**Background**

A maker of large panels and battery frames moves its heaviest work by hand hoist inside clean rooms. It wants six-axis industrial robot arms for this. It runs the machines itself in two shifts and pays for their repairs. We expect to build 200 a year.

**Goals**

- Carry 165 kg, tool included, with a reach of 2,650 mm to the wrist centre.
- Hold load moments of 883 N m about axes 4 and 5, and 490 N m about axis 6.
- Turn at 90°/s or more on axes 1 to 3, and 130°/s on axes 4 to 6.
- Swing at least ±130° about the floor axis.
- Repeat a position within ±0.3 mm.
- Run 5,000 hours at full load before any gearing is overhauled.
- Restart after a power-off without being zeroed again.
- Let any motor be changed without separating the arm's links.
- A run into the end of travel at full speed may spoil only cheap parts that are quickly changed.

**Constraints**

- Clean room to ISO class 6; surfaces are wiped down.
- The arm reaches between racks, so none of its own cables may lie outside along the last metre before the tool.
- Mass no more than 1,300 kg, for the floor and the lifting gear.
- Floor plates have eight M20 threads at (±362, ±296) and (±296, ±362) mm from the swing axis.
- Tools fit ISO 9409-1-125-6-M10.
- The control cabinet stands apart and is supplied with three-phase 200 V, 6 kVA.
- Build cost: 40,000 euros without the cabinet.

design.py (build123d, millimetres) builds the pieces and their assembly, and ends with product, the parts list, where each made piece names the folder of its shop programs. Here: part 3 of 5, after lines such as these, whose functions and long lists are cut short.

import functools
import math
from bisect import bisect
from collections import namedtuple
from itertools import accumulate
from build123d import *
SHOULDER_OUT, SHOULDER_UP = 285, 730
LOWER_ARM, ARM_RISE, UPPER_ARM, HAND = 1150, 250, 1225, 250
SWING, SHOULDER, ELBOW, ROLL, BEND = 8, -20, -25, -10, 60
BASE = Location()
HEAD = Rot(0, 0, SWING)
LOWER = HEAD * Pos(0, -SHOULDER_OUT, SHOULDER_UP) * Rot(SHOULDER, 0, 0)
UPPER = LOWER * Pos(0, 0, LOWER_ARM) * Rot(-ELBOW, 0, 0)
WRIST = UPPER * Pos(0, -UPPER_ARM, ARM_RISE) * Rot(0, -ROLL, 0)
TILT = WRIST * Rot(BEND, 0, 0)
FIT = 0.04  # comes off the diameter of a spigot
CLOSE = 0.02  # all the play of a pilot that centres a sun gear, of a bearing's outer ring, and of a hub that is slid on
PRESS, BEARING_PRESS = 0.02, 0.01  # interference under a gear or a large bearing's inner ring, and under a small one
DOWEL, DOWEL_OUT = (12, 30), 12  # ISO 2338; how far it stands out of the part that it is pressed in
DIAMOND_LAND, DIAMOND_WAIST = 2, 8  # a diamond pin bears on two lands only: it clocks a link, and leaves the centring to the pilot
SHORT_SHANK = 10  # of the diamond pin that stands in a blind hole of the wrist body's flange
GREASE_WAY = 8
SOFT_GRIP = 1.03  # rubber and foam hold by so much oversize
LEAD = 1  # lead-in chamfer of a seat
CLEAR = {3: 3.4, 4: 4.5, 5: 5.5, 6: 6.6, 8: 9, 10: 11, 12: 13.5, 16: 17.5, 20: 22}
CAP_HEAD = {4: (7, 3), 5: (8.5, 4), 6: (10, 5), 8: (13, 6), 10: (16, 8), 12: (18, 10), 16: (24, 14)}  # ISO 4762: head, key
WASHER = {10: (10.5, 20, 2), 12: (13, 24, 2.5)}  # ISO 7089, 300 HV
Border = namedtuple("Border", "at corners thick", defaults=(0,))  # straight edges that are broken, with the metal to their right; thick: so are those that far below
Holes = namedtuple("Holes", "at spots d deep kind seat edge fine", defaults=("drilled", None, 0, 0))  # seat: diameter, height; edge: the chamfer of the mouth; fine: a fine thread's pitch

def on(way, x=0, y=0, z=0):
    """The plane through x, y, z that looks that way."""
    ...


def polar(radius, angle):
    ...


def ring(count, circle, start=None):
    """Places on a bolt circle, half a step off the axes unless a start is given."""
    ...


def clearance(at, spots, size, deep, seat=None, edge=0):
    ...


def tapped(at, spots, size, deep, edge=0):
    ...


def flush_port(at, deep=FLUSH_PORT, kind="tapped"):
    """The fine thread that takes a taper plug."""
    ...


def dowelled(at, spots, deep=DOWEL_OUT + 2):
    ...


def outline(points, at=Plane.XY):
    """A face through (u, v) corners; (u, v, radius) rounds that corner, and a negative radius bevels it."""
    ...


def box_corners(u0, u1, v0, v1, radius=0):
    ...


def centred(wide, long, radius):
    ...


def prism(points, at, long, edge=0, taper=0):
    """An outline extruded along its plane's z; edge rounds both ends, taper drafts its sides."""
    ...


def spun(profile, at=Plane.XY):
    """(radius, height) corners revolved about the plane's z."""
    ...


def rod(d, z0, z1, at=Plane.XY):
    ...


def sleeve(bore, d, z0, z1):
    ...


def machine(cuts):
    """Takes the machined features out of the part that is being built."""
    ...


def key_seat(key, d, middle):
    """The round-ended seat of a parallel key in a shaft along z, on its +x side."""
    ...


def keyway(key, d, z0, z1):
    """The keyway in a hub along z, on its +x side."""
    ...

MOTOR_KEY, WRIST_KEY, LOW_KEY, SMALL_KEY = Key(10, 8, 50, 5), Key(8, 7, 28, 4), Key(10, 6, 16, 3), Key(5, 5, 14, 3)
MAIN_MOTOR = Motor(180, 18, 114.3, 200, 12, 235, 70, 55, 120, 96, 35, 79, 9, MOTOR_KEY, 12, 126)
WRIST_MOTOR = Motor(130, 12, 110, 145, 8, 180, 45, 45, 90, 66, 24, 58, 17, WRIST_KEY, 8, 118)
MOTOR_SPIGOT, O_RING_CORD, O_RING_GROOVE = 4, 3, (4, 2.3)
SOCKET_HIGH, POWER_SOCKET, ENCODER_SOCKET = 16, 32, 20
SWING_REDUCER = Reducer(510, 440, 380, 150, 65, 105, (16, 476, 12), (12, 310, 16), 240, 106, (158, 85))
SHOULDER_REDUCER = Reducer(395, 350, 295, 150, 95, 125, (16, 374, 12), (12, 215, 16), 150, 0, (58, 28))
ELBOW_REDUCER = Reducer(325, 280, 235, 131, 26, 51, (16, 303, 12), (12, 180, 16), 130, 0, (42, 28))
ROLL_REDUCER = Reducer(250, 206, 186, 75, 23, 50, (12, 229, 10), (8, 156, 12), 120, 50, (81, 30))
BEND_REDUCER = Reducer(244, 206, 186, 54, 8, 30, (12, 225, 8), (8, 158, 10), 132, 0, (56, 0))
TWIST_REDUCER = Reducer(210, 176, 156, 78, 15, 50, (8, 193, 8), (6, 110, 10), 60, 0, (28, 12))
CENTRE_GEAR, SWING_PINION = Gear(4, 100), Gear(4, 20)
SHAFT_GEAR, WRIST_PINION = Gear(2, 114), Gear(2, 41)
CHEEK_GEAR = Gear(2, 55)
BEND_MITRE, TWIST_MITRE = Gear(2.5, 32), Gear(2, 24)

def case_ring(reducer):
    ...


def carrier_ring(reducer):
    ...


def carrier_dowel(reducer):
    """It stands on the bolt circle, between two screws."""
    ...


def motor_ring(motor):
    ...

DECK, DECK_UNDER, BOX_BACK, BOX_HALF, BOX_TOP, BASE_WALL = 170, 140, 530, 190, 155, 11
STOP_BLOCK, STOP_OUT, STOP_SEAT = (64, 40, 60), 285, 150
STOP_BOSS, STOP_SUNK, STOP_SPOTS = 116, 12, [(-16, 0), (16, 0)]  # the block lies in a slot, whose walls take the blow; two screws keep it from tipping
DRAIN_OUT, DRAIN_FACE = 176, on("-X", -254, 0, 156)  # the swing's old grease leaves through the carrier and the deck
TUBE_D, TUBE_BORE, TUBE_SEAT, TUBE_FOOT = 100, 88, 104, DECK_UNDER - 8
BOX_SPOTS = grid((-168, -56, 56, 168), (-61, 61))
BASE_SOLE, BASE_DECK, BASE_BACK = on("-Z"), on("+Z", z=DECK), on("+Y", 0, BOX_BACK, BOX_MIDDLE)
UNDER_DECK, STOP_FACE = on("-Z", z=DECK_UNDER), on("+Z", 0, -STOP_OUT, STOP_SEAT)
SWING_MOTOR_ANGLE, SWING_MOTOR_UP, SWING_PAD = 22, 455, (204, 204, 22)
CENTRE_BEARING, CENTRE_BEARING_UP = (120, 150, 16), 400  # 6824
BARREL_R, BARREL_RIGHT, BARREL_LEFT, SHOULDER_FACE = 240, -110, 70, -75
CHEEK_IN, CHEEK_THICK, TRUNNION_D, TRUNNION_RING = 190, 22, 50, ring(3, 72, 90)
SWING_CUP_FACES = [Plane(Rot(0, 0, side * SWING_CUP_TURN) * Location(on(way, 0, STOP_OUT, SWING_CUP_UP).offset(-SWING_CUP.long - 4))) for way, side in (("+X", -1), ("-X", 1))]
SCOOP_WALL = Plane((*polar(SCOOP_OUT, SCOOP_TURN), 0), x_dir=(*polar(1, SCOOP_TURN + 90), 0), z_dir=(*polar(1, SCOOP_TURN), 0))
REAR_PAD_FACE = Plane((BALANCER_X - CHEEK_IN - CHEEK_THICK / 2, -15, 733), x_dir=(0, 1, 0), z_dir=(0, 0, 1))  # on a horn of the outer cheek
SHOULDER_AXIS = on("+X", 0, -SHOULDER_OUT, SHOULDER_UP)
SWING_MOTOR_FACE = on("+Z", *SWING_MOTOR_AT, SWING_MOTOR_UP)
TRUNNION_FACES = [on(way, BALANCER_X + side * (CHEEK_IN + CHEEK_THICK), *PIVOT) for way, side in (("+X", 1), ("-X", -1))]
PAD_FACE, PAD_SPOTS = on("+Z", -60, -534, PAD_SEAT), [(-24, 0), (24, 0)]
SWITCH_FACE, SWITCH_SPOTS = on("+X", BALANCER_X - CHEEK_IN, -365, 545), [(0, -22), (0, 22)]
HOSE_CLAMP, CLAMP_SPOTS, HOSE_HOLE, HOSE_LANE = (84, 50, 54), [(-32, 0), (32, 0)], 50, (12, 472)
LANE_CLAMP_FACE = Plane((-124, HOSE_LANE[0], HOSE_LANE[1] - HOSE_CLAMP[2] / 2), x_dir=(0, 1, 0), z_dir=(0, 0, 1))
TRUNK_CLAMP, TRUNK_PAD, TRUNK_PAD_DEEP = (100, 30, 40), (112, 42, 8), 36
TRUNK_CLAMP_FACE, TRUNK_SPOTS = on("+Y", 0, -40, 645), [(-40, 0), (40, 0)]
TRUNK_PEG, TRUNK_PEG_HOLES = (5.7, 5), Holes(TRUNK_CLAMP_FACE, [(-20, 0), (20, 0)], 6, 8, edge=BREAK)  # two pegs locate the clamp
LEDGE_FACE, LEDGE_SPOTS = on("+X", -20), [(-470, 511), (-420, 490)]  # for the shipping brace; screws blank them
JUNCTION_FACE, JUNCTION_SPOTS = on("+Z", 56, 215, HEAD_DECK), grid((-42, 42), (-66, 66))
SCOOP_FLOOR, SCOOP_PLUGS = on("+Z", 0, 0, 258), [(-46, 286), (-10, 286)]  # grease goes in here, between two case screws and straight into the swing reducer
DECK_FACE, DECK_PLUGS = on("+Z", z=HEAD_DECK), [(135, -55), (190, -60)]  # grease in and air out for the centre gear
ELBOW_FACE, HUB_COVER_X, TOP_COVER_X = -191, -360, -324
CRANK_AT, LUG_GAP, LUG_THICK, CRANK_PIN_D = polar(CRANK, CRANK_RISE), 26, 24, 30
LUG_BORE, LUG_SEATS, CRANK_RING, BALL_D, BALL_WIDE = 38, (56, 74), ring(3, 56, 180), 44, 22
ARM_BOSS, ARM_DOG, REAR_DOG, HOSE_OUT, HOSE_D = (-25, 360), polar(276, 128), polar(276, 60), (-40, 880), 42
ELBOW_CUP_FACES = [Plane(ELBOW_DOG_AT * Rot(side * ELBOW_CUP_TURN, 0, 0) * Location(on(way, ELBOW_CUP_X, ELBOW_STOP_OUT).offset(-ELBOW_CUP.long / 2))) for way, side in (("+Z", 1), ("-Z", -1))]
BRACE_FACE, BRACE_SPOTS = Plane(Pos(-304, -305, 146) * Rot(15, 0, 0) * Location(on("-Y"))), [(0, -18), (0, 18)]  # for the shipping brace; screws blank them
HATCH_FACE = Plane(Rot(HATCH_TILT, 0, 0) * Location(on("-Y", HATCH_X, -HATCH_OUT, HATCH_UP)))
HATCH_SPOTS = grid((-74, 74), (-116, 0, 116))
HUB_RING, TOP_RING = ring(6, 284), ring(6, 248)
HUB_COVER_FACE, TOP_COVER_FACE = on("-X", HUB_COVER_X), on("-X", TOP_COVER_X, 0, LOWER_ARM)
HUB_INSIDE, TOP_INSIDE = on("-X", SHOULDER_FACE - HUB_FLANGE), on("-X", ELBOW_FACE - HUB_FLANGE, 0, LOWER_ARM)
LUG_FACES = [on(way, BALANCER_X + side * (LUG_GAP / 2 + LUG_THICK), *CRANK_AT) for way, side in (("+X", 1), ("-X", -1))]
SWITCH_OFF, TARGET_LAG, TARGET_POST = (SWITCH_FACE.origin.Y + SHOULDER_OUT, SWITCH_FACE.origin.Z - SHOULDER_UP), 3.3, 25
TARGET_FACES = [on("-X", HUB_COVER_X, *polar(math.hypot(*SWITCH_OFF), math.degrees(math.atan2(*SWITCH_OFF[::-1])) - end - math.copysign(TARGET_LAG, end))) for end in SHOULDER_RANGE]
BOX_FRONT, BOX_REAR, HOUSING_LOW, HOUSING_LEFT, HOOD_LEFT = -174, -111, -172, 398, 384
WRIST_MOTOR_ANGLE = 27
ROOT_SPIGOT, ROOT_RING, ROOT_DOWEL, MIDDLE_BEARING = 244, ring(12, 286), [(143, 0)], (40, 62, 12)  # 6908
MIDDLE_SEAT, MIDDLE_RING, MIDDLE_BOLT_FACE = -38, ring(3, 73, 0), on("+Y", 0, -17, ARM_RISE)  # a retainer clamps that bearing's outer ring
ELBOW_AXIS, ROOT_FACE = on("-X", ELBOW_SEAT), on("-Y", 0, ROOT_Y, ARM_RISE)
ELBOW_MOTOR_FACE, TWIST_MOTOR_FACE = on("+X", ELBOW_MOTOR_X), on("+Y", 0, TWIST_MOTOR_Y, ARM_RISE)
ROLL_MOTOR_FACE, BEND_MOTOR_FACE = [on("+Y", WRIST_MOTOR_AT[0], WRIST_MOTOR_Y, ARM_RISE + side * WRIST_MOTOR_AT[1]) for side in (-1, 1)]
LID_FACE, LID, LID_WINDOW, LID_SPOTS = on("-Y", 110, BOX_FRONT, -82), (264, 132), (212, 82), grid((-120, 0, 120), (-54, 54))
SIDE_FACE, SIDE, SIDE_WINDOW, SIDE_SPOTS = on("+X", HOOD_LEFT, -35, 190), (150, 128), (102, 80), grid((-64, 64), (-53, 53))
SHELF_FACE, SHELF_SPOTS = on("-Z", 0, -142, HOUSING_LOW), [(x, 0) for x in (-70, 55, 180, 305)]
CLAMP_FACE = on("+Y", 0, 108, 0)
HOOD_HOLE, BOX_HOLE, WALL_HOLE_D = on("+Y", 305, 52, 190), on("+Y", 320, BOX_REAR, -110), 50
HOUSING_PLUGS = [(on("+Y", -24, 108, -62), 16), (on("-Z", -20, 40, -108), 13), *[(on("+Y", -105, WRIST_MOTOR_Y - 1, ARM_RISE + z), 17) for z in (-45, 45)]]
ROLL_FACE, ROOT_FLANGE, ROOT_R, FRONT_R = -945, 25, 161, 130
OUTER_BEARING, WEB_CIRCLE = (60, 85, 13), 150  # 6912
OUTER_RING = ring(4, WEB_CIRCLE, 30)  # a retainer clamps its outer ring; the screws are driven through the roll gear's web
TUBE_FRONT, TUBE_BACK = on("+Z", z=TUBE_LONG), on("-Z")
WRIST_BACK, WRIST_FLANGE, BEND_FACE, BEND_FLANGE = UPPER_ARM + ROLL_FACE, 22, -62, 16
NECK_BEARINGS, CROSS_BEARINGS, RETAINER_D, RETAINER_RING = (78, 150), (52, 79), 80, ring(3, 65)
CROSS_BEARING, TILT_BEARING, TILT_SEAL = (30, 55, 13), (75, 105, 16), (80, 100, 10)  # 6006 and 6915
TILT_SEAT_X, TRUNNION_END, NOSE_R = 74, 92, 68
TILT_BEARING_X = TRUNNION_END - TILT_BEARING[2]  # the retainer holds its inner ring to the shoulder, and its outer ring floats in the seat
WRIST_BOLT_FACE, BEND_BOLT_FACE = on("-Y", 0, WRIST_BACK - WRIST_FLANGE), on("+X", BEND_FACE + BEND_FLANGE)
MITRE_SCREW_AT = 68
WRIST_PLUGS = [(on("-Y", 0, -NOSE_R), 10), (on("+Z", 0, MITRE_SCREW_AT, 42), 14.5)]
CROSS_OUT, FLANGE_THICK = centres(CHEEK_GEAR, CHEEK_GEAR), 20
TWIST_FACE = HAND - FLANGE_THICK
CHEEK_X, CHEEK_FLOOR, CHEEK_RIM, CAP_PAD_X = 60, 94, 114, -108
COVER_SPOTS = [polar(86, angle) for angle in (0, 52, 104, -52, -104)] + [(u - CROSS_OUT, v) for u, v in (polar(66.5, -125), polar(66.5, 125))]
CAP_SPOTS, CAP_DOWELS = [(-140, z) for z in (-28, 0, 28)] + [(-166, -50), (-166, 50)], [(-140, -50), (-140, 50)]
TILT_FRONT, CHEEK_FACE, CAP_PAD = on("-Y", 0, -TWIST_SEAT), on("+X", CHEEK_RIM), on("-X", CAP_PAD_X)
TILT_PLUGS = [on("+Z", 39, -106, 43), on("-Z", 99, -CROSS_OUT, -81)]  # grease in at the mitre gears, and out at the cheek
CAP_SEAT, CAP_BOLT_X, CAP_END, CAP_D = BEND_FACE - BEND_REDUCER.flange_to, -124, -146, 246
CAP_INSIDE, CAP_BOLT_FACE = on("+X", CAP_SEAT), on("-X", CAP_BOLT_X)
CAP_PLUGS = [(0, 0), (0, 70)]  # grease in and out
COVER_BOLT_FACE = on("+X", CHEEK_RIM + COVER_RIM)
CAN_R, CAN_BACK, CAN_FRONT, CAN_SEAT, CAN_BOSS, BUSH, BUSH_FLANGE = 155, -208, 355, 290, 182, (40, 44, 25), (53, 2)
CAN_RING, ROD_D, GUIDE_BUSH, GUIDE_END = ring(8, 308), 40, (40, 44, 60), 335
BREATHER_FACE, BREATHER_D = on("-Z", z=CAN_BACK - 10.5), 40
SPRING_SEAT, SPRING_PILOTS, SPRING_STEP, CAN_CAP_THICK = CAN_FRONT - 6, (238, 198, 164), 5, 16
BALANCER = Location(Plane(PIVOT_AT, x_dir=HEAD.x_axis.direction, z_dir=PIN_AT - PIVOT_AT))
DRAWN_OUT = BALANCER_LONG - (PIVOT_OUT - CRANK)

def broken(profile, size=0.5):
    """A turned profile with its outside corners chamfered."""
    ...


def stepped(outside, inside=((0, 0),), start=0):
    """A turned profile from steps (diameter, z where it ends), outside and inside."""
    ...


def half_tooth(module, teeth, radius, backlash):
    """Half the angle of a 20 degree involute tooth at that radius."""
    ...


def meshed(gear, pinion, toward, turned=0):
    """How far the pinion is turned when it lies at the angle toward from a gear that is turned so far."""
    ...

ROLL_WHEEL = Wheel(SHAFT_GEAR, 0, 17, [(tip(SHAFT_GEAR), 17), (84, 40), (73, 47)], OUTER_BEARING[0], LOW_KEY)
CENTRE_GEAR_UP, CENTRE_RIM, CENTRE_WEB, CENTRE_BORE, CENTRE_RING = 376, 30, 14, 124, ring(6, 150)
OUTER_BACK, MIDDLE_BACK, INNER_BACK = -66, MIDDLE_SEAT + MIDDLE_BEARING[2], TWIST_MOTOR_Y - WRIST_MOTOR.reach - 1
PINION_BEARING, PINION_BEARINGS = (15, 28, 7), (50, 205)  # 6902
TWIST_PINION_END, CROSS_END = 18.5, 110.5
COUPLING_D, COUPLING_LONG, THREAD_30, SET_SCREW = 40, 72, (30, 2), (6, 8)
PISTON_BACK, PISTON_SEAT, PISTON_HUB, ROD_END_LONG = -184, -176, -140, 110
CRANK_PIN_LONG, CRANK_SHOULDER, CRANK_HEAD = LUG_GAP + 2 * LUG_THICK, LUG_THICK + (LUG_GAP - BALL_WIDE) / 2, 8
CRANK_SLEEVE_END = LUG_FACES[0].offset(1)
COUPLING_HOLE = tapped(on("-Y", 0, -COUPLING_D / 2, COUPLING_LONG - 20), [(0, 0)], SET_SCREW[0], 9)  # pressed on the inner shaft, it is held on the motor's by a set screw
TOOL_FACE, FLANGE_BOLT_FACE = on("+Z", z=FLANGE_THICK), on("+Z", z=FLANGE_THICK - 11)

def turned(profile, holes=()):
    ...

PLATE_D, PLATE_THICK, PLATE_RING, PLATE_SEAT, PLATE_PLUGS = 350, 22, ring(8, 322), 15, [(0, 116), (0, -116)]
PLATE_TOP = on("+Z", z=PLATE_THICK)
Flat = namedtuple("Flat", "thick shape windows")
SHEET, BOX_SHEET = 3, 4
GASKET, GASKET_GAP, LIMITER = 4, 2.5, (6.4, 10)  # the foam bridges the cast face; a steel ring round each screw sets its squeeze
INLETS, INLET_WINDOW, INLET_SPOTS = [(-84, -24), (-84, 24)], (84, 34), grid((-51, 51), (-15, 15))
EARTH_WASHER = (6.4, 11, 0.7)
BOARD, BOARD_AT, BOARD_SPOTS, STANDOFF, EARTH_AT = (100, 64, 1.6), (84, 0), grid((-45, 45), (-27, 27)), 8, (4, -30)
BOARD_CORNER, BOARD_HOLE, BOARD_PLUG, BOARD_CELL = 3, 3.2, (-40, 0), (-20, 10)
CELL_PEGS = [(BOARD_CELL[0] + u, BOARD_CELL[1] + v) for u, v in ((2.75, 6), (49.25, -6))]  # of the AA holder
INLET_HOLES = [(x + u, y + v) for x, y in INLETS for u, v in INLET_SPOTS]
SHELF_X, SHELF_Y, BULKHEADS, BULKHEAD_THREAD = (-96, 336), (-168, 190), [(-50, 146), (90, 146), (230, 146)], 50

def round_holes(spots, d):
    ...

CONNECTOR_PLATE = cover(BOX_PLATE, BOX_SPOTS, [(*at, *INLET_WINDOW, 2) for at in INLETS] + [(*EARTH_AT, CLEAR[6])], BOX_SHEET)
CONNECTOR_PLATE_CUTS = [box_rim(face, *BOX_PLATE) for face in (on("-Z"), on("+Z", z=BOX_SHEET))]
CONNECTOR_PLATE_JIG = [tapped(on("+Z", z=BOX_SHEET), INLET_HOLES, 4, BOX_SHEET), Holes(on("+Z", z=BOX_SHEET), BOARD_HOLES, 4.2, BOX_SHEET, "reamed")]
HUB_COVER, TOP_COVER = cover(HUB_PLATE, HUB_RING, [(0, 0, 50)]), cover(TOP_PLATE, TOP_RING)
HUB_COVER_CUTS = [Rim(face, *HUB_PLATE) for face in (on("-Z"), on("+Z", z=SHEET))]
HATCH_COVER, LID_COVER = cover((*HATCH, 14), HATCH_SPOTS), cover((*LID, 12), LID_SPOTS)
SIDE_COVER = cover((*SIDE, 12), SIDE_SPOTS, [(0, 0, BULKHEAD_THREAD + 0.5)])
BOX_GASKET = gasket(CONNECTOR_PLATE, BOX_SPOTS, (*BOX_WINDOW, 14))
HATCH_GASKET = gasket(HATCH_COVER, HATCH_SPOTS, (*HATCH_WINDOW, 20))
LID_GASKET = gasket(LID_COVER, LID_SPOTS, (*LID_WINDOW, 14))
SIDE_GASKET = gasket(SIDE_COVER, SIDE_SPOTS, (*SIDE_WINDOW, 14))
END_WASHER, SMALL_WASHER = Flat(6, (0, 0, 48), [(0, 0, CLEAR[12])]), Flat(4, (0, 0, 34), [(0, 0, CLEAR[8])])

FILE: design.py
RETAINER = Flat(2, (0, 0, RETAINER_D), [(0, 0, 50)] + round_holes(RETAINER_RING, CLEAR[4]))
GEAR_WASHER, MIDDLE_RETAINER = Flat(3, (0, 0, 20), [(0, 0, CLEAR[5])]), Flat(4, (0, 0, 86), [(0, 0, 56)])
MIDDLE_RETAINER_JIG = [tapped(on("+Z", z=MIDDLE_RETAINER.thick), MIDDLE_RING, 5, MIDDLE_RETAINER.thick)]
OUTER_RETAINER = Flat(4, (0, 0, 168), [(0, 0, 79)] + round_holes(OUTER_RING, CLEAR[6]))
SHIM = Flat(3, (0, 0, 46, 64, 4), round_holes(SWITCH_SPOTS, CLEAR[5]))  # chosen at assembly, 1 to 6 thick, to set the switch's gap on the cast cheek
# The bracket lies under two root screws, and holds the hose beyond the lower arm's outer side
BRACKET_SPOTS, BRACKET_CLAMP = ROOT_RING[4:6], (-345, 70)
BRACKET = Flat(6, [(-83, 103, 4), (-103, 123, 8), (-370, 114, 8), (-370, 26, 8), (-131, 20, 4), (*polar(136, 150), 40)], round_holes(BRACKET_SPOTS, CLEAR[12]))
BRACKET_JIG = [tapped(on("+Z", *BRACKET_CLAMP, BRACKET.thick), [(v, u) for u, v in CLAMP_SPOTS], 6, BRACKET.thick)]
SHELF_LIP, SHELF_BEND = 40, 4
SHELF = Flat(4, (sum(SHELF_X) / 2, sum(SHELF_Y) / 2, SHELF_X[1] - SHELF_X[0], SHELF_Y[1] - SHELF_Y[0], 0),
             round_holes([(u, SHELF_FACE.origin.Y) for u, _ in SHELF_SPOTS], CLEAR[8]) + round_holes(BULKHEADS, BULKHEAD_THREAD + 0.5))
SHELF_BACK, SHELF_EDGE_END = SHELF_Y[1] + SHELF_BEND + SHELF.thick, SHELF_Y[1] - 4

SHELF_EDGE = [(SHELF_X[1], SHELF_EDGE_END), (SHELF_X[1], SHELF_Y[0]), (SHELF_X[0], SHELF_Y[0]), (SHELF_X[0], SHELF_EDGE_END)]
LIP_EDGE = box_corners(*SHELF_X, SHELF_BACK, SHELF_BACK - SHELF.thick)
SHELF_CUTS = [Border(on("+Z", z=SHELF.thick), SHELF_EDGE, SHELF.thick), Border(on("+Z", z=SHELF_LIP), LIP_EDGE + LIP_EDGE[:1])]


def flat(sizes, holes=()):
    with BuildPart() as plate:
        with BuildSketch():
            for shape, mode in [(sizes.shape, Mode.ADD)] + [(w, Mode.SUBTRACT) for w in sizes.windows]:
                if isinstance(shape, list):
                    add(outline(shape))
                    continue
                x, y, *size = shape
                with Locations((x, y)):
                    if len(size) == 1:
                        Circle(size[0] / 2, mode=mode)
                    elif size[2]:
                        RectangleRounded(*size, mode=mode)
                    else:
                        Rectangle(*size[:2], mode=mode)
        extrude(amount=sizes.thick)
        machine(holes)
    return plate.part


def make_connector_plate():
    return flat(CONNECTOR_PLATE, CONNECTOR_PLATE_CUTS + CONNECTOR_PLATE_JIG)


def make_hub_cover():
    return flat(HUB_COVER, HUB_COVER_CUTS)


def make_top_cover():
    return flat(TOP_COVER)


def make_hatch_cover():
    return flat(HATCH_COVER)


def make_front_lid():
    return flat(LID_COVER)


def make_side_plate():
    return flat(SIDE_COVER)


def make_box_gasket():
    return flat(BOX_GASKET)


def make_hatch_gasket():
    return flat(HATCH_GASKET)


def make_lid_gasket():
    return flat(LID_GASKET)


def make_side_gasket():
    return flat(SIDE_GASKET)


def make_end_washer():
    return flat(END_WASHER)


def make_small_washer():
    return flat(SMALL_WASHER)


def make_bearing_retainer():
    return flat(RETAINER)


def make_gear_washer():
    return flat(GEAR_WASHER)


def make_middle_retainer():
    return flat(MIDDLE_RETAINER, MIDDLE_RETAINER_JIG)


def make_outer_retainer():
    return flat(OUTER_RETAINER)


def make_switch_shim():
    return flat(SHIM)


def make_hose_bracket():
    return flat(BRACKET, BRACKET_JIG)


def make_harness_shelf():
    back, out, thick = SHELF_Y[1], SHELF_BACK, SHELF.thick
    with BuildPart() as shelf:
        add(flat(SHELF))
        add(prism([(back - 1, 0), (out, 0, SHELF_BEND + thick), (out, SHELF_LIP), (out - thick, SHELF_LIP), (out - thick, thick, SHELF_BEND), (back - 1, thick)],
                  on("+X", SHELF_X[0]), SHELF_X[1] - SHELF_X[0]))
        machine(SHELF_CUTS)
    return shelf.part


def make_battery_board():
    return flat(Flat(BOARD[2], (0, 0, *BOARD[:2], BOARD_CORNER), round_holes(BOARD_SPOTS, BOARD_HOLE) + round_holes(CELL_PEGS, 2.65)))


# ---------------------------------------------------------------- bought parts
def hexagon(across, z0, z1):
    return prism(ring(6, across / math.cos(math.radians(30))), Plane.XY.offset(z0), z1 - z0)


@functools.cache
def cap_screw(size, long):
    head, key = CAP_HEAD[size]
    with BuildPart() as screw:
        add(spun([(0, -long), (size / 2 - 0.6, -long), (size / 2, 0.6 - long), (size / 2, 0), (head / 2, 0), (head / 2, 0.9 * size), (head / 2 - 0.09 * size, size), (0, size)]))
        add(hexagon(key, 0.45 * size, size), mode=Mode.SUBTRACT)
    return screw.part


def make_board_screw():
    return turned([(0, -6), (1.15, -6), (1.5, -5.64), (1.5, 0), (2.8, 0), (2.8, 1.1), (1.6, 2.4), (0, 2.4)])


def make_retainer_screw():
    return turned([(0, -8), (1.55, -8), (2, -7.52), (2, 0), (3.8, 0), (3.8, 0.33), (3.45, 0.88), (1.55, 2.2), (0, 2.2)])


def make_standoff():
    return turned(sleeve(3, 4.2, 0, STANDOFF))


def make_earth_washer():
    return turned(sleeve(*EARTH_WASHER[:2], 0, EARTH_WASHER[2]))


def make_spacer_ring():
    return turned(sleeve(*LIMITER, -GASKET_GAP, 0))


def make_earth_nut():
    with BuildPart() as nut:
        add(hexagon(10, 0, 5.2))
        add(rod(6, 0, 5.2), mode=Mode.SUBTRACT)
    return nut.part


def make_plug():
    with BuildPart() as plug:
        add(spun(broken(stepped([(12, 0), (26, 8)], start=-12), 1)))
        add(hexagon(8, 2, 8), mode=Mode.SUBTRACT)
    return plug.part


def headless_screw(size, long, key):
    with BuildPart() as screw:
        add(spun([(0, -long), (size / 2 - 0.6, -long), (size / 2, 0.6 - long), (size / 2, 0), (0, 0)]))
        add(hexagon(key, -0.4 * long, 0), mode=Mode.SUBTRACT)
    return screw.part


def dowel(d, long):
    return turned(broken(stepped([(d, long)]), 0.1 * d))


def diamond_pin(d, long):
    """Its head stands on z = 0, with the two lands toward y."""
    relief = [(DIAMOND_LAND / 2, -d / 2), (d, -d / 2), (d, d / 2), (DIAMOND_LAND / 2, d / 2), (DIAMOND_WAIST / 2, 0)]
    with BuildPart() as pin:
        add(spun(broken(stepped([(d + PRESS, 0), (d - FIT, DOWEL_OUT)], start=DOWEL_OUT - long), 0.1 * d)))
        add([prism(relief, Plane.XY, DOWEL_OUT).rotate(Axis.Z, turn) for turn in (0, 180)], mode=Mode.SUBTRACT)
    return pin.part


def washer(size):
    bore, outside, thick = WASHER[size]
    return turned(sleeve(bore, outside, 0, thick))


@functools.cache
def parallel_key(key):
    with BuildPart() as part:
        with BuildSketch(on("+X", -key.sunk)):
            SlotOverall(key.long, key.wide, rotation=90)
        extrude(amount=key.high)
    return part.part


def raceway(bearing, play, inset):
    bore, outside, wide = bearing
    land, groove = bore / 2 + 0.15 * (outside - bore) + play, 0.05 * (outside - bore)
    return [(land, inset), (land, 0.3 * wide), (land - groove, 0.42 * wide), (land - groove, 0.58 * wide), (land, 0.7 * wide), (land, wide - inset)]


@functools.cache
def inner_ring(bearing):
    bore, _, wide = bearing
    return turned([(bore / 2, wide), (bore / 2, 0), *raceway(bearing, 0, 0)])


@functools.cache
def outer_ring(bearing):
    """With the balls and their seals."""
    bore, outside, wide = bearing
    seal = (bore + 0.72 * (outside - bore)) / 2
    return turned([(seal, 0.5), (seal, 0), (outside / 2, 0), (outside / 2, wide), (seal, wide), (seal, wide - 0.5), *raceway(bearing, 0.03, 0.5)[::-1]])


def lip_seal(seal):
    bore, outside, wide = seal[0] / 2, seal[1] / 2 + 2 * PRESS, seal[2]
    return turned([(bore + 2, 0), (outside, 0), (outside, wide), (outside - 2.5, wide), (outside - 2.5, 2.5), (bore + 3.5, 2.5), (bore + 3, wide - 2), (bore + 1, wide - 2), (bore, wide - 4)])


def bush(sizes):
    return turned(sleeve(sizes[0], sizes[1] + 2 * PRESS, 0, sizes[2]))


def make_trunnion_bush():
    return turned(stepped([(BUSH[1] + 2 * PRESS, BUSH[2]), (BUSH_FLANGE[0], BUSH[2] + BUSH_FLANGE[1])], [(BUSH[0], 0)]))


def o_ring(motor):
    with BuildPart() as part:
        Torus(motor.o_ring / 2, O_RING_CORD / 2)
    return part.part


def motor_section(motor):
    """Square, with its corners cut back for the screws."""
    half, notch = motor.side / 2, motor_ring(motor)[0][0] - CAP_HEAD[motor.screw][0] / 2 - 2
    corner = [(half, notch, 4), (notch, notch, 8), (notch, half, 4)]
    return [(u * c - v * s, u * s + v * c, r) for c, s in ((1, 0), (0, 1), (-1, 0), (0, -1)) for u, v, r in corner]


def power_socket(motor):
    return on("+Y", 0, motor.side / 2 + SOCKET_HIGH, motor.stator - 30)


def encoder_socket(motor):
    return on("+Y", 0, motor.cap / 2 + SOCKET_HIGH, motor.stator + motor.brake + motor.encoder / 2 + 4)


def stator(motor):
    half = motor.side / 2
    with BuildPart() as part:
        add(prism(box_corners(-half, half, -half, half, 10), Plane.XY, motor.flange))
        add(prism(motor_section(motor), Plane.XY.offset(motor.flange), motor.stator - motor.flange))
        add(rod(motor.spigot - CLOSE, -MOTOR_SPIGOT, 0))
        add(rod(POWER_SOCKET, -SOCKET_HIGH - 2, 0, power_socket(motor)))
        add(spun(stepped([(motor.shaft + 5.1, 28), (motor.rotor + 1.5, motor.stator - 22), (motor.shaft + 0.1, motor.stator)], start=-MOTOR_SPIGOT)), mode=Mode.SUBTRACT)
        add(spun(sleeve(motor.o_ring - O_RING_GROOVE[0], motor.o_ring + O_RING_GROOVE[0], 0, O_RING_GROOVE[1])), mode=Mode.SUBTRACT)
        machine([clearance(on("+Z", z=motor.flange), motor_ring(motor), motor.screw, motor.flange)])
    return part.part


def rotor(motor):
    """With its brake disc and its encoder's stub."""
    back = motor.stator + motor.brake
    with BuildPart() as part:
        add(spun(stepped([(motor.shaft - CLOSE, -motor.collar), (motor.shaft + 5, 28.1), (motor.rotor, motor.stator - 22.1), (motor.shaft, motor.stator + 12),
                          (motor.rotor, motor.stator + 18), (motor.shaft, back - 4), (10, back + 20)], start=-motor.reach)))
        add(key_seat(motor.key, motor.shaft, key_middle(motor)), mode=Mode.SUBTRACT)
        add(rod(motor.end_screw, -motor.reach, 2.5 * motor.end_screw - motor.reach), mode=Mode.SUBTRACT)
    return part.part


def key_middle(motor):
    return -(motor.reach + motor.collar) / 2


def brake(motor):
    with BuildPart() as part:
        add(prism(motor_section(motor), Plane.XY.offset(motor.stator), motor.brake))
        chamfer(part.faces().sort_by(Axis.Z)[-1].edges(), 2)
        add(spun(stepped([(motor.shaft + 2, motor.stator + 11.7), (motor.rotor + 4, motor.stator + 18.3), (motor.shaft + 2, motor.stator + motor.brake)], start=motor.stator)), mode=Mode.SUBTRACT)
    return part.part


def encoder(motor):
    back = motor.stator + motor.brake
    with BuildPart() as part:
        add(spun([(5.1, back), (motor.cap / 2, back), (motor.cap / 2, back + motor.encoder, 10), (0, back + motor.encoder), (0, back + 22), (5.1, back + 22)]))
        add(rod(ENCODER_SOCKET, -SOCKET_HIGH - 4, 0, encoder_socket(motor)))
    return part.part


def plug_mouth(d):
    """Where the cable leaves an angled plug."""
    return 1.6 * d, 0, 0.8 * d


def angled_plug(d):
    out, _, high = plug_mouth(d)
    with BuildPart() as part:
        add(spun([(d / 2, -12), (d / 2 + 5, -12), (d / 2 + 5, 4), (d / 2 + 1, 4), (d / 2 + 1, high + d / 2 + 1, 6), (0, high + d / 2 + 1), (0, 0), (d / 2, 0)]))
        add(rod(0.8 * d, 0, out, on("+X", z=high)))
    return part.part


MOTOR_PLATE_HOLES = Holes(on("-Z", z=-SHOULDER_REDUCER.long), PLATE_RING, 8, 20)
ROLL_PORTS = [on(way, 0, side * ROLL_REDUCER.flange / 2, -(ROLL_REDUCER.flange_from + ROLL_REDUCER.flange_to) / 2) for way, side in (("+Y", 1), ("-Y", -1))]
ROLL_PORT_THREADS = [flush_port(face, kind="drilled") for face in ROLL_PORTS]
CASE_PORTS = {  # the shoulder's takes its motor plate, and the others let grease in and out
    SWING_REDUCER: [Holes(Plane(Location(on("-Z", z=DECK)).inverse() * Location(SCOOP_WALL.offset(-45))), SCOOP_PLUGS, GREASE_WAY, 50)],
    SHOULDER_REDUCER: [MOTOR_PLATE_HOLES],
    ROLL_REDUCER: ROLL_PORT_THREADS + [Holes(face, [(0, 0)], GREASE_WAY, 30) for face in ROLL_PORTS],
    BEND_REDUCER: [Holes(on("-Z", z=-BEND_REDUCER.long), ring(4, 140), 12, 7)],
}


def case_holes(reducer):
    """A case's flange has plain holes; that of the bend reducer is tapped."""
    size = reducer.case_bolts[2]
    return Holes(on("+Z", z=-reducer.flange_from), case_ring(reducer), size if reducer == BEND_REDUCER else CLEAR[size], reducer.flange_to - reducer.flange_from)


def reducer_case(reducer):
    """With the ring pins, the two main bearings and the lip seal."""
    inner, front = reducer.carrier + 0.1, -8
    outside = [(reducer.body - CLOSE, -reducer.flange_to), (reducer.flange, -reducer.flange_from)] + ([(reducer.body - CLOSE, front)] if reducer.flange_from > 8 else [])
    inside = [(reducer.room[0] if reducer == BEND_REDUCER else reducer.carrier, 5.9 - reducer.long), (inner, 18 - reducer.long), (reducer.carrier + 8.1, front - 12), (inner, front)]
    with BuildPart() as part:
        add(spun(broken(stepped(outside, inside, -reducer.long), 1)))
        machine([case_holes(reducer), *CASE_PORTS.get(reducer, [])])
    return part.part


def carrier_holes(reducer):
    size = reducer.carrier_bolts[2]
    return Holes(on("+Z"), carrier_ring(reducer), size, 2 * size)


def reducer_carrier(reducer):
    """With the cranks, the planets and the two cycloidal discs."""
    room, floor = reducer.room
    inside = [(room, -max(floor, 6))] + ([(reducer.bore, -6)] if floor > 6 else []) + [(reducer.pilot, 0)]
    with BuildPart() as part:
        add(spun(broken(stepped([(reducer.carrier, 18.1 - reducer.long), (reducer.carrier + 8, -20.1), (reducer.carrier, 0)], inside, 6 - reducer.long), 1)))
        machine([carrier_holes(reducer), dowelled(on("+Z"), carrier_dowel(reducer), DOWEL[1] - DOWEL_OUT)])
        if reducer == SWING_REDUCER:
            machine([Holes(on("+Z"), [(-DRAIN_OUT, 0)], GREASE_WAY, reducer.long)])
    return part.part


SUN_TOP = CENTRE_BEARING_UP + CENTRE_BEARING[2]
SUN_HOLES = Holes(on("+Z", z=CENTRE_GEAR_UP), CENTRE_RING, 8, 16)


def make_swing_input():
    return turned(broken(stepped([(SWING_REDUCER.room[0] - 0.1, 356), (176, CENTRE_GEAR_UP), (CENTRE_BORE - FIT, CENTRE_BEARING_UP), (CENTRE_BEARING[0] + PRESS, SUN_TOP)],
                                 [(SWING_REDUCER.bore, 0)], DECK + SWING_REDUCER.room[1] + 0.1)), [SUN_HOLES])


INPUT_SEAT = 110  # from the motor's flange to the head of the screw that holds a sun gear


def input_gear(reducer, reach):
    """A reducer's sun gear, keyed and screwed on its motor's shaft, in the motor's frame."""
    end, collar = -MAIN_MOTOR.reach, -MAIN_MOTOR.collar
    with BuildPart() as part:
        add(spun(broken(stepped([(reducer.room[0] - 0.1, 40 - reach), (36, end - 10), (54, collar)], [(0, end - 1), (MAIN_MOTOR.shaft, collar)], -reach))))
        add(keyway(MOTOR_KEY, MAIN_MOTOR.shaft, end - 1, collar), mode=Mode.SUBTRACT)
        machine([clearance(on("-Z", z=-INPUT_SEAT), [(0, 0)], MAIN_MOTOR.end_screw, INPUT_SEAT + end, seat=(20, reach - INPUT_SEAT))])
    return part.part


def make_roll_input():
    room, floor = ROLL_REDUCER.room
    with BuildPart() as part:
        add(spun(broken(stepped([(room - 0.1, -floor - 0.1)], [(60, 30 - ROLL_REDUCER.long), (ROLL_REDUCER.bore, 0)], -ROLL_REDUCER.long))))
        add(keyway(LOW_KEY, 60, -ROLL_REDUCER.long, 30 - ROLL_REDUCER.long), mode=Mode.SUBTRACT)
    return part.part


# Their backlash is set with shims behind the bosses, which aren't drawn
Mitre = namedtuple("Mitre", "gear face bore hub boss back key key_at holes")
SET_SCREW_FACE = on("-Y", 0, -26, MITRE_SCREW_AT)  # it holds the mitre gear that is slid on; its mate is pressed on
BEND_MITRE_WHEEL = Mitre(BEND_MITRE, 14, 36, 52, 46, NECK_BEARINGS[0], LOW_KEY, 68, [Holes(SET_SCREW_FACE, [(0, 0)], SET_SCREW[0], 9)])
TWIST_MITRE_WHEEL = Mitre(TWIST_MITRE, 10, 15, 26, 22, PINION_BEARINGS[0], SMALL_KEY, 29, [])


def input_shaft(mitre, reducer, end):
    """The keyed input shaft of a wrist reducer, along z from its mitre gear's apex."""
    with BuildPart() as part:
        add(spun(broken(stepped([(mitre.bore + PRESS, mitre.back), (reducer.room[0] - 0.1, end)], start=mitre.gear.module * mitre.gear.teeth * 0.42))))
        add(key_seat(mitre.key, mitre.bore, mitre.key_at), mode=Mode.SUBTRACT)
    return part.part


def mitre_gear(mitre):
    """A straight bevel gear of 45 degrees along z, with the apex of its cone at the origin."""
    module, teeth = mitre.gear
    radius, step, virtual = module * teeth / 2, module * math.sqrt(0.5), teeth * math.sqrt(2)
    flank = [((radius + h * step) / (radius - h * step), math.degrees(half_tooth(module, virtual, module * (virtual / 2 + h), 0.15)) * math.sqrt(2)) for h in (-1.25, -0.4, 0.3, 1)]
    rays = [polar(slope, 360 * k / teeth + side * a) for k in range(teeth) for side in (-1, 1) for slope, a in flank[::-side]]
    small = 1 - mitre.face * math.sqrt(0.5) / radius
    cone = lambda h, scale=1: (scale * (radius + h * step), scale * (radius - h * step))
    with BuildPart() as part:
        add(Solid.make_loft([Wire.make_polygon([(u * z, v * z, z) for u, v in rays]) for z in (small * radius - 3 * module, radius + 3 * module)], True))
        add(spun([(0, cone(-1.6, small)[1]), cone(-1.6, small), cone(1.2, small), cone(1.2), cone(-3), (0, cone(-3)[1])]), mode=Mode.INTERSECT)
        add(spun(stepped([(mitre.hub, mitre.back - 1), (mitre.boss, mitre.back)], start=radius)))
        add([rod(mitre.bore, 0, mitre.back), keyway(mitre.key, mitre.bore, 0, mitre.back)], mode=Mode.SUBTRACT)
        machine(mitre.holes)
    return part.part


def make_rod_end_ball():
    with BuildPart() as ball:
        Sphere(BALL_D / 2)
        add(spun(sleeve(CRANK_PIN_D, 2 * BALL_D, -BALL_WIDE / 2, BALL_WIDE / 2)), mode=Mode.INTERSECT)
    return ball.part


def make_rod_end():
    with BuildPart() as part:
        add(rod(73, -10, 10, on("+X")))
        Sphere((BALL_D + FIT) / 2, rotation=(0, 90, 0), mode=Mode.SUBTRACT)
        add(prism([(-20, -62), (20, -62), (24, -24), (-24, -24)], on("+X", -9), 18))
        add(spun([(15, -ROD_END_LONG), (23, -ROD_END_LONG), (23, -64), (9, -56), (0, -56), (0, -63), (15, -63)]))
    return part.part


USER_CABLE, TRUNKS, TRUNK_BEND = 10, [(28, -16), (20, 18)], 100  # trunk cables: diameter, place in the tube; their bend under it
# The swing twists the trunks between the grip in the tube's foot and the clamp on the head's barrel
GRIP_LONG = 25
GRIP_SPAN = TUBE_FOOT + LEAD, TUBE_FOOT + LEAD + GRIP_LONG
# Grommet, bush and clamps are split, and a rib in each grips the hose by a corrugation


def make_grommet():
    return turned(stepped([(64, -SHEET), (50, 0), (64, 5)], [(HOSE_D, 0)], -SHEET - 4))


def push_in(hole, bore):
    """A rubber bung with a collar, for a cored hole."""
    return turned(stepped([(SOFT_GRIP * hole, 0), (hole + 12, 4)], [(hole - 12, -4), (bore, 0)], -12))


def make_cable_grommet():
    return push_in(WALL_HOLE_D, USER_CABLE)


def make_blind_grommet():
    return push_in(WALL_HOLE_D, 0)


def make_breather():
    return push_in(BREATHER_D, 8)


def make_harness_grip():
    with BuildPart() as grip:
        add(rod(SOFT_GRIP * TUBE_BORE, *GRIP_SPAN))
        add([rod(d, *GRIP_SPAN, on("+Z", x)) for d, x in TRUNKS], mode=Mode.SUBTRACT)
    return grip.part


def make_hose_bush():
    return turned(stepped([(HOSE_HOLE, 0), (66, 6)], [(HOSE_D, 0)], -14))


def block(size, spots, screw, grip, radius=4):
    """A bought case on z = 0 with counterbored fixing holes."""
    with BuildPart() as part:
        add(prism(box_corners(-size[0] / 2, size[0] / 2, -size[1] / 2, size[1] / 2, radius), Plane.XY, size[2]))
        machine([clearance(on("+Z", z=grip), spots, screw, grip, seat=(CAP_HEAD[screw][0] + 1.5, size[2] - grip))])
    return part.part


BUFFER, SWITCH, JUNCTION = (76, 54, 34), (46, 64, 22), (104, 152, 84)


def hose_clamp(grip_to):
    with BuildPart() as part:
        add(block(HOSE_CLAMP, CLAMP_SPOTS, 6, 20))
        add(rod(HOSE_D, -30, grip_to, on("+Y", z=HOSE_CLAMP[2] / 2)), mode=Mode.SUBTRACT)
    return part.part


def make_trunk_clamp():
    """Two screws draw its halves shut and squeeze their rubber lining onto the cables. It is drawn closed, as one piece"""
    (wide, long, high), (peg, out) = TRUNK_CLAMP, TRUNK_PEG
    with BuildPart() as clamp:
        add(prism(centred(wide, long, 4), Plane.XY, high))
        add([spun([(0, 0), (peg / 2, 0), (peg / 2, out, -LEAD), (0, out)], on("-Z", *at)) for at in TRUNK_PEG_HOLES.spots])
        add([rod(d, -long / 2, long / 2, on("+Y", x, 0, high / 2)) for d, x in TRUNKS], mode=Mode.SUBTRACT)
        machine([clearance(on("+Z", z=high), TRUNK_SPOTS, 6, high)])
    return clamp.part


def make_inlet():
    wide, high = INLET_WINDOW
    with BuildPart() as part:
        add(prism(box_corners(-57, 57, -21, 21, 3), Plane.XY, 5))
        add(prism(box_corners(-45, 45, -20, 20, 5), Plane.XY.offset(5), 24))
        add(prism(box_corners(1 - wide / 2, wide / 2 - 1, 1 - high / 2, high / 2 - 1, 2), Plane.XY.offset(-24), 24))
        add(prism([(-41, -16), (41, -16), (41, 16), (-35, 16), (-41, 10)], Plane.XY.offset(12), 17), mode=Mode.SUBTRACT)
        machine([clearance(on("+Z", z=5), INLET_SPOTS, 4, 5)])
    return part.part


BULKHEAD_NECK, BULKHEAD_MOUTH = 26, (0, -62, 84)


def make_bulkhead_plug():
    with BuildPart() as part:
        add(spun([(0, -BULKHEAD_NECK), (BULKHEAD_THREAD / 2, -BULKHEAD_NECK), (BULKHEAD_THREAD / 2, 0), (36, 0), (36, 8), (32, 8), (32, 22), (42, 22, 3), (42, 50, 3), (38, 50), (38, 122, 30), (0, 122)]))
        add(rod(44, 0, -BULKHEAD_MOUTH[1], on("-Y", z=BULKHEAD_MOUTH[2])))
    return part.part


def make_user_socket():
    return turned(stepped([(BULKHEAD_THREAD, 0), (62, 5), (50, 22)], [(0, 8), (40, 22)], -BULKHEAD_NECK))


def make_bulkhead_nut():
    with BuildPart() as nut:
        add(hexagon(58, 0, 7))
        add(rod(BULKHEAD_THREAD, 0, 7), mode=Mode.SUBTRACT)
    return nut.part


# ---------------------------------------------------------------- where the units stand
def place(frame, plane, turn=0):
    return frame * Location(plane) * Rot(0, 0, turn)


SWING_UNIT, SHOULDER_UNIT = place(BASE, on("-Z", z=DECK)), place(HEAD, on("-X", SHOULDER_FACE, -SHOULDER_OUT, SHOULDER_UP))
SWING_CASE, SHOULDER_CARRIER = place(HEAD, on("-Z", z=DECK)), place(LOWER, on("-X", SHOULDER_FACE))
ELBOW_UNIT, ELBOW_CARRIER = place(UPPER, on("-X", ELBOW_FACE)), place(LOWER, on("-X", ELBOW_FACE, 0, LOWER_ARM))
ROLL_UNIT, ROLL_CARRIER = place(UPPER, on("-Y", 0, ROLL_FACE, ARM_RISE)), place(WRIST, on("-Y", 0, WRIST_BACK))
BEND_UNIT, BEND_CARRIER = place(TILT, on("+X", BEND_FACE)), place(WRIST, on("+X", BEND_FACE))
TWIST_UNIT = place(TILT, on("-Y", 0, -TWIST_FACE))
TUBE = place(UPPER, ROOT_FACE)
MOTOR_PLATE = place(HEAD, SHOULDER_AXIS.offset(SHOULDER_FACE + SHOULDER_REDUCER.long))
ROD = BALANCER * Pos(0, 0, DRAWN_OUT)

# Motors, turned so that their sockets are free, and their rotors, turned so that the teeth mesh.
SWING_MOTOR, SHOULDER_MOTOR, ELBOW_MOTOR = place(HEAD, SWING_MOTOR_FACE), place(MOTOR_PLATE, PLATE_TOP, -90), place(UPPER, ELBOW_MOTOR_FACE, -90)
ROLL_MOTOR, BEND_MOTOR, TWIST_MOTOR = place(UPPER, ROLL_MOTOR_FACE, -90), place(UPPER, BEND_MOTOR_FACE, -90), place(UPPER, TWIST_MOTOR_FACE, 180)
SWING_ROTOR = place(HEAD, SWING_MOTOR_FACE, meshed(CENTRE_GEAR, SWING_PINION, SWING_MOTOR_ANGLE))
ROLL_ROTOR = place(UPPER, ROLL_MOTOR_FACE, meshed(SHAFT_GEAR, WRIST_PINION, WRIST_MOTOR_ANGLE, -ROLL))
BEND_ROTOR = place(UPPER, BEND_MOTOR_FACE, meshed(SHAFT_GEAR, WRIST_PINION, -WRIST_MOTOR_ANGLE, -ROLL))
TWIST_ROTOR = place(UPPER, TWIST_MOTOR_FACE, -ROLL)
MAIN_MOTORS, WRIST_MOTORS = [SWING_MOTOR, SHOULDER_MOTOR, ELBOW_MOTOR], [ROLL_MOTOR, BEND_MOTOR, TWIST_MOTOR]
MAIN_ROTORS, WRIST_ROTORS = [SWING_ROTOR, SHOULDER_MOTOR, ELBOW_MOTOR], [ROLL_ROTOR, BEND_ROTOR, TWIST_ROTOR]
MOTORS = [(at, MAIN_MOTOR) for at in MAIN_MOTORS] + [(at, WRIST_MOTOR) for at in WRIST_MOTORS]
POWER_PLUGS = [place(at, power_socket(motor), turn) for (at, motor), turn in zip(MOTORS, (90, 90, 90, -90, -90, 0))]
ENCODER_PLUGS = [place(at, encoder_socket(motor), turn) for (at, motor), turn in zip(MOTORS, (180, 0, 0, -90, -90, -90))]

OUTER, MIDDLE, INNER = [place(UPPER, on("-Y", 0, y, ARM_RISE), ROLL) for y in (OUTER_BACK, MIDDLE_BACK, INNER_BACK)]
NECK_AXIS = place(WRIST, on("+Y"))
BEND_CROSS = place(WRIST, on("-X"), 180 / BEND_MITRE.teeth)
CROSS_TURN = meshed(CHEEK_GEAR, CHEEK_GEAR, 180, 180 / TWIST_MITRE.teeth - BEND)
CROSSES = [place(WRIST, on("+X"), 180 / TWIST_MITRE.teeth), place(TILT, on("+X", 0, -CROSS_OUT), CROSS_TURN)]
TWIST_INPUT = place(TILT, on("-Y", 0, -CROSS_OUT), 180 / TWIST_MITRE.teeth - CROSS_TURN)
RETAINERS = [place(WRIST, on("+X", TRUNNION_END)), place(TILT, on("+X", TRUNNION_END, -CROSS_OUT))]
OVER = Rot(180, 0, 0)  # turns a gear over and leaves its keyway on +x
PINION_END = -WRIST_MOTOR.reach - 1
COUPLING_AT = TWIST_ROTOR * Pos(0, 0, -WRIST_MOTOR.collar - COUPLING_LONG)
SET_SCREWS = [place(NECK_AXIS, SET_SCREW_FACE), place(COUPLING_AT, COUPLING_HOLE.at)]

BOX_PLATE_AT, HATCH_AT, LID_AT, SIDE_AT = [place(frame, face.offset(GASKET_GAP)) for frame, face in (
    (BASE, BASE_BACK), (LOWER, HATCH_FACE), (UPPER, LID_FACE), (UPPER, SIDE_FACE))]
SQUEEZED = Pos(0, 0, -(GASKET + GASKET_GAP) / 2)
GASKETED = {"Box": (BOX_PLATE_AT, BOX_SPOTS), "Hatch": (HATCH_AT, HATCH_SPOTS), "Lid": (LID_AT, LID_SPOTS), "Side": (SIDE_AT, SIDE_SPOTS)}
SPACER_RINGS = [(name, at * Pos(u, v)) for name, (at, spots) in GASKETED.items() for u, v in spots]
SHELF_AT = UPPER * Pos(0, 0, HOUSING_LOW - SHELF.thick)

BOARD_PLACE = BOX_PLATE_AT * Pos(*BOARD_AT, BOX_SHEET - STANDOFF) * OVER
PLUG_PLACES = ([place(HEAD, SCOOP_WALL) * Pos(*at) for at in SCOOP_PLUGS] + [place(MOTOR_PLATE, PLATE_TOP) * Pos(*at) for at in PLATE_PLUGS]
               + [place(TILT, face) for face in (on("-X", CAP_END), *TILT_PLUGS)] + [place(HEAD, DECK_FACE) * Pos(*at) for at in DECK_PLUGS]
               + [place(UPPER, face) for face, _ in HOUSING_PLUGS] + [place(TILT, on("-X", CAP_END)) * Pos(*CAP_PLUGS[1])])
FLUSH_PLACES = [place(BASE, DRAIN_FACE), *[place(ROLL_UNIT, face) for face in ROLL_PORTS], *[place(WRIST, face) for face, _ in WRIST_PLUGS]]
BRACKET_AT, SWITCH_AT = TUBE * Pos(0, 0, ROOT_FLANGE), place(HEAD, SWITCH_FACE.offset(SHIM.thick))
CLAMPS = [place(UPPER, CLAMP_FACE), BRACKET_AT * Pos(*BRACKET_CLAMP, BRACKET.thick) * Rot(0, 0, 90), place(HEAD, LANE_CLAMP_FACE)]
TRUNK_CLAMP_AT = place(HEAD, TRUNK_CLAMP_FACE)
SWING_STOPS, ELBOW_STOPS = [place(HEAD, face) for face in SWING_CUP_FACES], [place(LOWER, face) for face in ELBOW_CUP_FACES]
OUTER_RETAINER_AT = place(TUBE, TUBE_BACK.offset(12))
GEAR_ENDS = [NECK_AXIS * Pos(0, 0, TWIST_PINION_END) * OVER, *[at * Pos(0, 0, CHEEK_RIM - 3) for at in CROSSES]]
# Diamond pins: body, the face that each stands out of. The lands lie across the line to the pilot, or to the bend cap's round dowel
DIAMOND_PINS = [(body, place(at, Plane(carrier_dowel(reducer)[0], x_dir=carrier_dowel(reducer)[0]))) for body, at, reducer in (
    ("base", SWING_UNIT, SWING_REDUCER), ("lower arm", SHOULDER_CARRIER, SHOULDER_REDUCER), ("lower arm", ELBOW_CARRIER, ELBOW_REDUCER),
    ("wrist", ROLL_CARRIER, ROLL_REDUCER), ("flange", TWIST_UNIT, TWIST_REDUCER))]
DIAMOND_PINS += [("upper arm", TUBE * Pos(*ROOT_DOWEL[0])), ("tilt", place(TILT, CAP_PAD) * Pos(*CAP_DOWELS[1]) * Rot(0, 0, 90))]
# The bend reducer's case closes its back, so its pin is pressed into the wrist body and slides into the carrier
SHORT_PIN, SHORT_PIN_AT = (DOWEL[0], SHORT_SHANK + DOWEL_OUT), BEND_CARRIER * Pos(*carrier_dowel(BEND_REDUCER)[0]) * OVER
CAP_DOWEL = place(TILT, CAP_PAD) * Pos(*CAP_DOWELS[0])

# Socket screws: size, length, body, the face under the heads, places on it.
Screws = namedtuple("Screws", "size long body at spots")


def case_screws(reducer, long, body, unit):
    return Screws(reducer.case_bolts[2], long, body, unit * Pos(0, 0, -reducer.flange_from), case_ring(reducer))


def motor_screws(motor, long, body, at):
    return Screws(motor.screw, long, body, at * Pos(0, 0, motor.flange), motor_ring(motor))


def cover_screws(body, at, spots, long=12):
    return Screws(6, long, body, at * Pos(0, 0, SHEET), spots)


# Screws are set with thread locker and plugs with sealant; the machined joints of gear rooms and round covers take liquid gasket. None is drawn
SCREWS = {
    "Swing carrier screw": Screws(16, 55, "base", place(BASE, UNDER_DECK), carrier_ring(SWING_REDUCER)),
    "Stop screw": Screws(16, 90, "base", place(BASE, STOP_FACE.offset(STOP_BLOCK[2])), STOP_SPOTS),
    "Connector plate screw": Screws(6, 16, "base", BOX_PLATE_AT * Pos(0, 0, BOX_SHEET), BOX_SPOTS),
    "Inlet screw": Screws(4, 10, "base", BOX_PLATE_AT * Pos(0, 0, BOX_SHEET + 5), INLET_HOLES),
    "Earth screw": Screws(6, 16, "base", BOX_PLATE_AT * Pos(0, 0, BOX_SHEET), [EARTH_AT]),
    "Swing case screw": case_screws(SWING_REDUCER, 65, "head", SWING_CASE),
    "Centre gear screw": Screws(8, 25, "centre gear", place(HEAD, on("+Z", z=CENTRE_GEAR_UP + CENTRE_WEB)), CENTRE_RING),
    "Swing motor screw": motor_screws(MAIN_MOTOR, 35, "head", SWING_MOTOR),
    "Swing pinion screw": Screws(12, 30, "swing rotor", SWING_ROTOR * Pos(0, 0, -MAIN_MOTOR.reach - 1 - END_WASHER.thick) * OVER, [(0, 0)]),
    "Shoulder case screw": Screws(12, 50, "head", place(HEAD, SHOULDER_AXIS.offset(SHOULDER_FACE + SHOULDER_REDUCER.flange_to)), case_ring(SHOULDER_REDUCER)),
    "Motor plate screw": Screws(8, 30, "head", place(MOTOR_PLATE, PLATE_TOP.offset(-9)), PLATE_RING),
    "Shoulder motor screw": motor_screws(MAIN_MOTOR, 40, "head", SHOULDER_MOTOR),
    "Shoulder input screw": Screws(12, 55, "shoulder rotor", place(SHOULDER_MOTOR, on("-Z", z=-INPUT_SEAT)), [(0, 0)]),
    "Buffer screw": Screws(8, 20, "head", place(HEAD, PAD_FACE.offset(6)), PAD_SPOTS),
    "Rear buffer screw": Screws(8, 20, "head", place(HEAD, REAR_PAD_FACE.offset(6)), PAD_SPOTS),
    "Switch screw": Screws(5, 25, "head", SWITCH_AT * Pos(0, 0, 10), SWITCH_SPOTS),
    "Junction screw": Screws(5, 16, "head", place(HEAD, JUNCTION_FACE.offset(10)), JUNCTION_SPOTS),
    "Tray clamp screw": Screws(6, 30, "head", CLAMPS[2] * Pos(0, 0, 20), CLAMP_SPOTS),
    "Trunk clamp screw": Screws(6, 50, "head", TRUNK_CLAMP_AT * Pos(0, 0, TRUNK_CLAMP[2]), TRUNK_SPOTS),
    "Ledge screw": Screws(12, 16, "head", place(HEAD, LEDGE_FACE), LEDGE_SPOTS),
    "Left trunnion screw": Screws(8, 22, "head", place(HEAD, TRUNNION_FACES[0].offset(10)), TRUNNION_RING),
    "Right trunnion screw": Screws(8, 22, "head", place(HEAD, TRUNNION_FACES[1].offset(10)), TRUNNION_RING),
    "Balancer screw": Screws(10, 35, "balancer", BALANCER * Pos(0, 0, CAN_FRONT + CAN_CAP_THICK), CAN_RING),
    "Crank pin screw": Screws(12, 30, "lower arm", place(LOWER, CRANK_SLEEVE_END.offset(END_WASHER.thick)), [(0, 0)]),
    "Crank head screw": Screws(6, 20, "lower arm", place(LOWER, LUG_FACES[1].offset(CRANK_HEAD)), CRANK_RING),
    "Brace pad screw": Screws(12, 16, "lower arm", place(LOWER, BRACE_FACE), BRACE_SPOTS),
    "Shoulder carrier screw": Screws(16, 55, "lower arm", place(LOWER, HUB_INSIDE), carrier_ring(SHOULDER_REDUCER)),
    "Elbow carrier screw": Screws(16, 55, "lower arm", place(LOWER, TOP_INSIDE), carrier_ring(ELBOW_REDUCER)),
    "Target screw": Screws(12, 40, "lower arm", place(LOWER, HUB_COVER_FACE.offset(TARGET_POST)), [tuple(HUB_COVER_FACE.to_local_coords(face.origin))[:2] for face in TARGET_FACES]),
    "Hub cover screw": cover_screws("lower arm", place(LOWER, HUB_COVER_FACE), HUB_RING),
    "Top cover screw": cover_screws("lower arm", place(LOWER, TOP_COVER_FACE), TOP_RING),
    "Hatch screw": cover_screws("lower arm", HATCH_AT, HATCH_SPOTS, 14),
    "Elbow case screw": case_screws(ELBOW_REDUCER, 50, "upper arm", ELBOW_UNIT),
    "Elbow motor screw": motor_screws(MAIN_MOTOR, 40, "upper arm", ELBOW_MOTOR),
    "Elbow input screw": Screws(12, 55, "elbow rotor", place(ELBOW_MOTOR, on("-Z", z=-INPUT_SEAT)), [(0, 0)]),
    "Root screw": Screws(12, 50, "upper arm", BRACKET_AT * Pos(0, 0, WASHER[12][2]), [at for at in ROOT_RING if at not in BRACKET_SPOTS]),
    "Bracket screw": Screws(12, 55, "upper arm", BRACKET_AT * Pos(0, 0, BRACKET.thick + WASHER[12][2]), BRACKET_SPOTS),
    "Middle retainer screw": Screws(5, 25, "upper arm", place(UPPER, MIDDLE_BOLT_FACE), MIDDLE_RING),
    "Outer retainer screw": Screws(6, 16, "upper arm", OUTER_RETAINER_AT * Pos(0, 0, OUTER_RETAINER.thick), OUTER_RING),
    "Roll motor screw": motor_screws(WRIST_MOTOR, 25, "upper arm", ROLL_MOTOR),
    "Bend motor screw": motor_screws(WRIST_MOTOR, 25, "upper arm", BEND_MOTOR),
    "Twist motor screw": motor_screws(WRIST_MOTOR, 25, "upper arm", TWIST_MOTOR),
    "Roll pinion screw": Screws(8, 20, "roll rotor", ROLL_ROTOR * Pos(0, 0, PINION_END - SMALL_WASHER.thick) * OVER, [(0, 0)]),
    "Bend pinion screw": Screws(8, 20, "bend rotor", BEND_ROTOR * Pos(0, 0, PINION_END - SMALL_WASHER.thick) * OVER, [(0, 0)]),
    "Lid screw": cover_screws("upper arm", LID_AT, LID_SPOTS, 14),
    "Side plate screw": cover_screws("upper arm", SIDE_AT, SIDE_SPOTS, 14),
    "Shelf screw": Screws(8, 16, "upper arm", place(UPPER, SHELF_FACE.offset(SHELF.thick)), SHELF_SPOTS),
    "Hose clamp screw": Screws(6, 30, "upper arm", CLAMPS[0] * Pos(0, 0, 20), CLAMP_SPOTS),
    "Hose guide screw": Screws(6, 30, "upper arm", CLAMPS[1] * Pos(0, 0, 20), CLAMP_SPOTS),
    "Roll case screw": case_screws(ROLL_REDUCER, 45, "upper arm", ROLL_UNIT),
    "Roll carrier screw": Screws(12, 45, "wrist", place(WRIST, WRIST_BOLT_FACE.offset(WASHER[12][2])), carrier_ring(ROLL_REDUCER)),
    "Bend carrier screw": Screws(10, 35, "wrist", place(WRIST, BEND_BOLT_FACE.offset(WASHER[10][2])), carrier_ring(BEND_REDUCER)),
    "Bend case screw": Screws(8, 45, "tilt", place(TILT, CAP_BOLT_FACE), case_ring(BEND_REDUCER)),
    "Bend cap screw": Screws(10, 30, "tilt", place(TILT, CAP_BOLT_FACE), CAP_SPOTS),
    "Wrist cover screw": Screws(5, 16, "tilt", place(TILT, COVER_BOLT_FACE), COVER_SPOTS),
    "Twist case screw": case_screws(TWIST_REDUCER, 45, "tilt", TWIST_UNIT),
    "Flange screw": Screws(10, 25, "flange", place(TWIST_UNIT, FLANGE_BOLT_FACE), carrier_ring(TWIST_REDUCER)),
}


def screws(name):
    size, long, _, at, spots = SCREWS[name]
    return [at * Pos(u, v) * cap_screw(size, long) for u, v in spots]


WASHERS = [(name, SCREWS[name].at * Pos(u, v, -WASHER[SCREWS[name].size][2])) for name in ("Root screw", "Bracket screw", "Roll carrier screw", "Bend carrier screw") for u, v in SCREWS[name].spots]


def copies(piece, *places):
    return [at * piece for at in places]


def keyed(at, d, middle):
    return at * Pos(d / 2, 0, middle)


def along(at, *heights):
    return [at * Pos(0, 0, z) for z in heights]


BEARINGS = {
    "Centre bearing": (CENTRE_BEARING, along(HEAD, CENTRE_BEARING_UP)),
    "Outer bearing": (OUTER_BEARING, along(OUTER, ROLL_WHEEL.outside[-1][1])),
    "Middle bearing": (MIDDLE_BEARING, along(MIDDLE, 0) + along(NECK_AXIS, *NECK_BEARINGS)),
    "Pinion bearing": (PINION_BEARING, along(NECK_AXIS, *PINION_BEARINGS)),
    "Cross bearing": (CROSS_BEARING, along(CROSSES[0], *CROSS_BEARINGS) + along(CROSSES[1], *CROSS_BEARINGS)),
    "Tilt bearing": (TILT_BEARING, [place(WRIST, on("+X", TILT_BEARING_X))]),
}


def rings(name, kind):
    return copies(kind(BEARINGS[name][0]), *BEARINGS[name][1])


# ---------------------------------------------------------------- parts list
def spot(frame, *point):
    return [round(v, 4) for v in (frame * Pos(*point)).position]


def way(frame, *along):
    return [round(v, 7) for v in (frame * Pos(*along)).position - frame.position]


def named(piece, *numbers):
    return [f"{piece}-{n}" for n in numbers or (1,)]
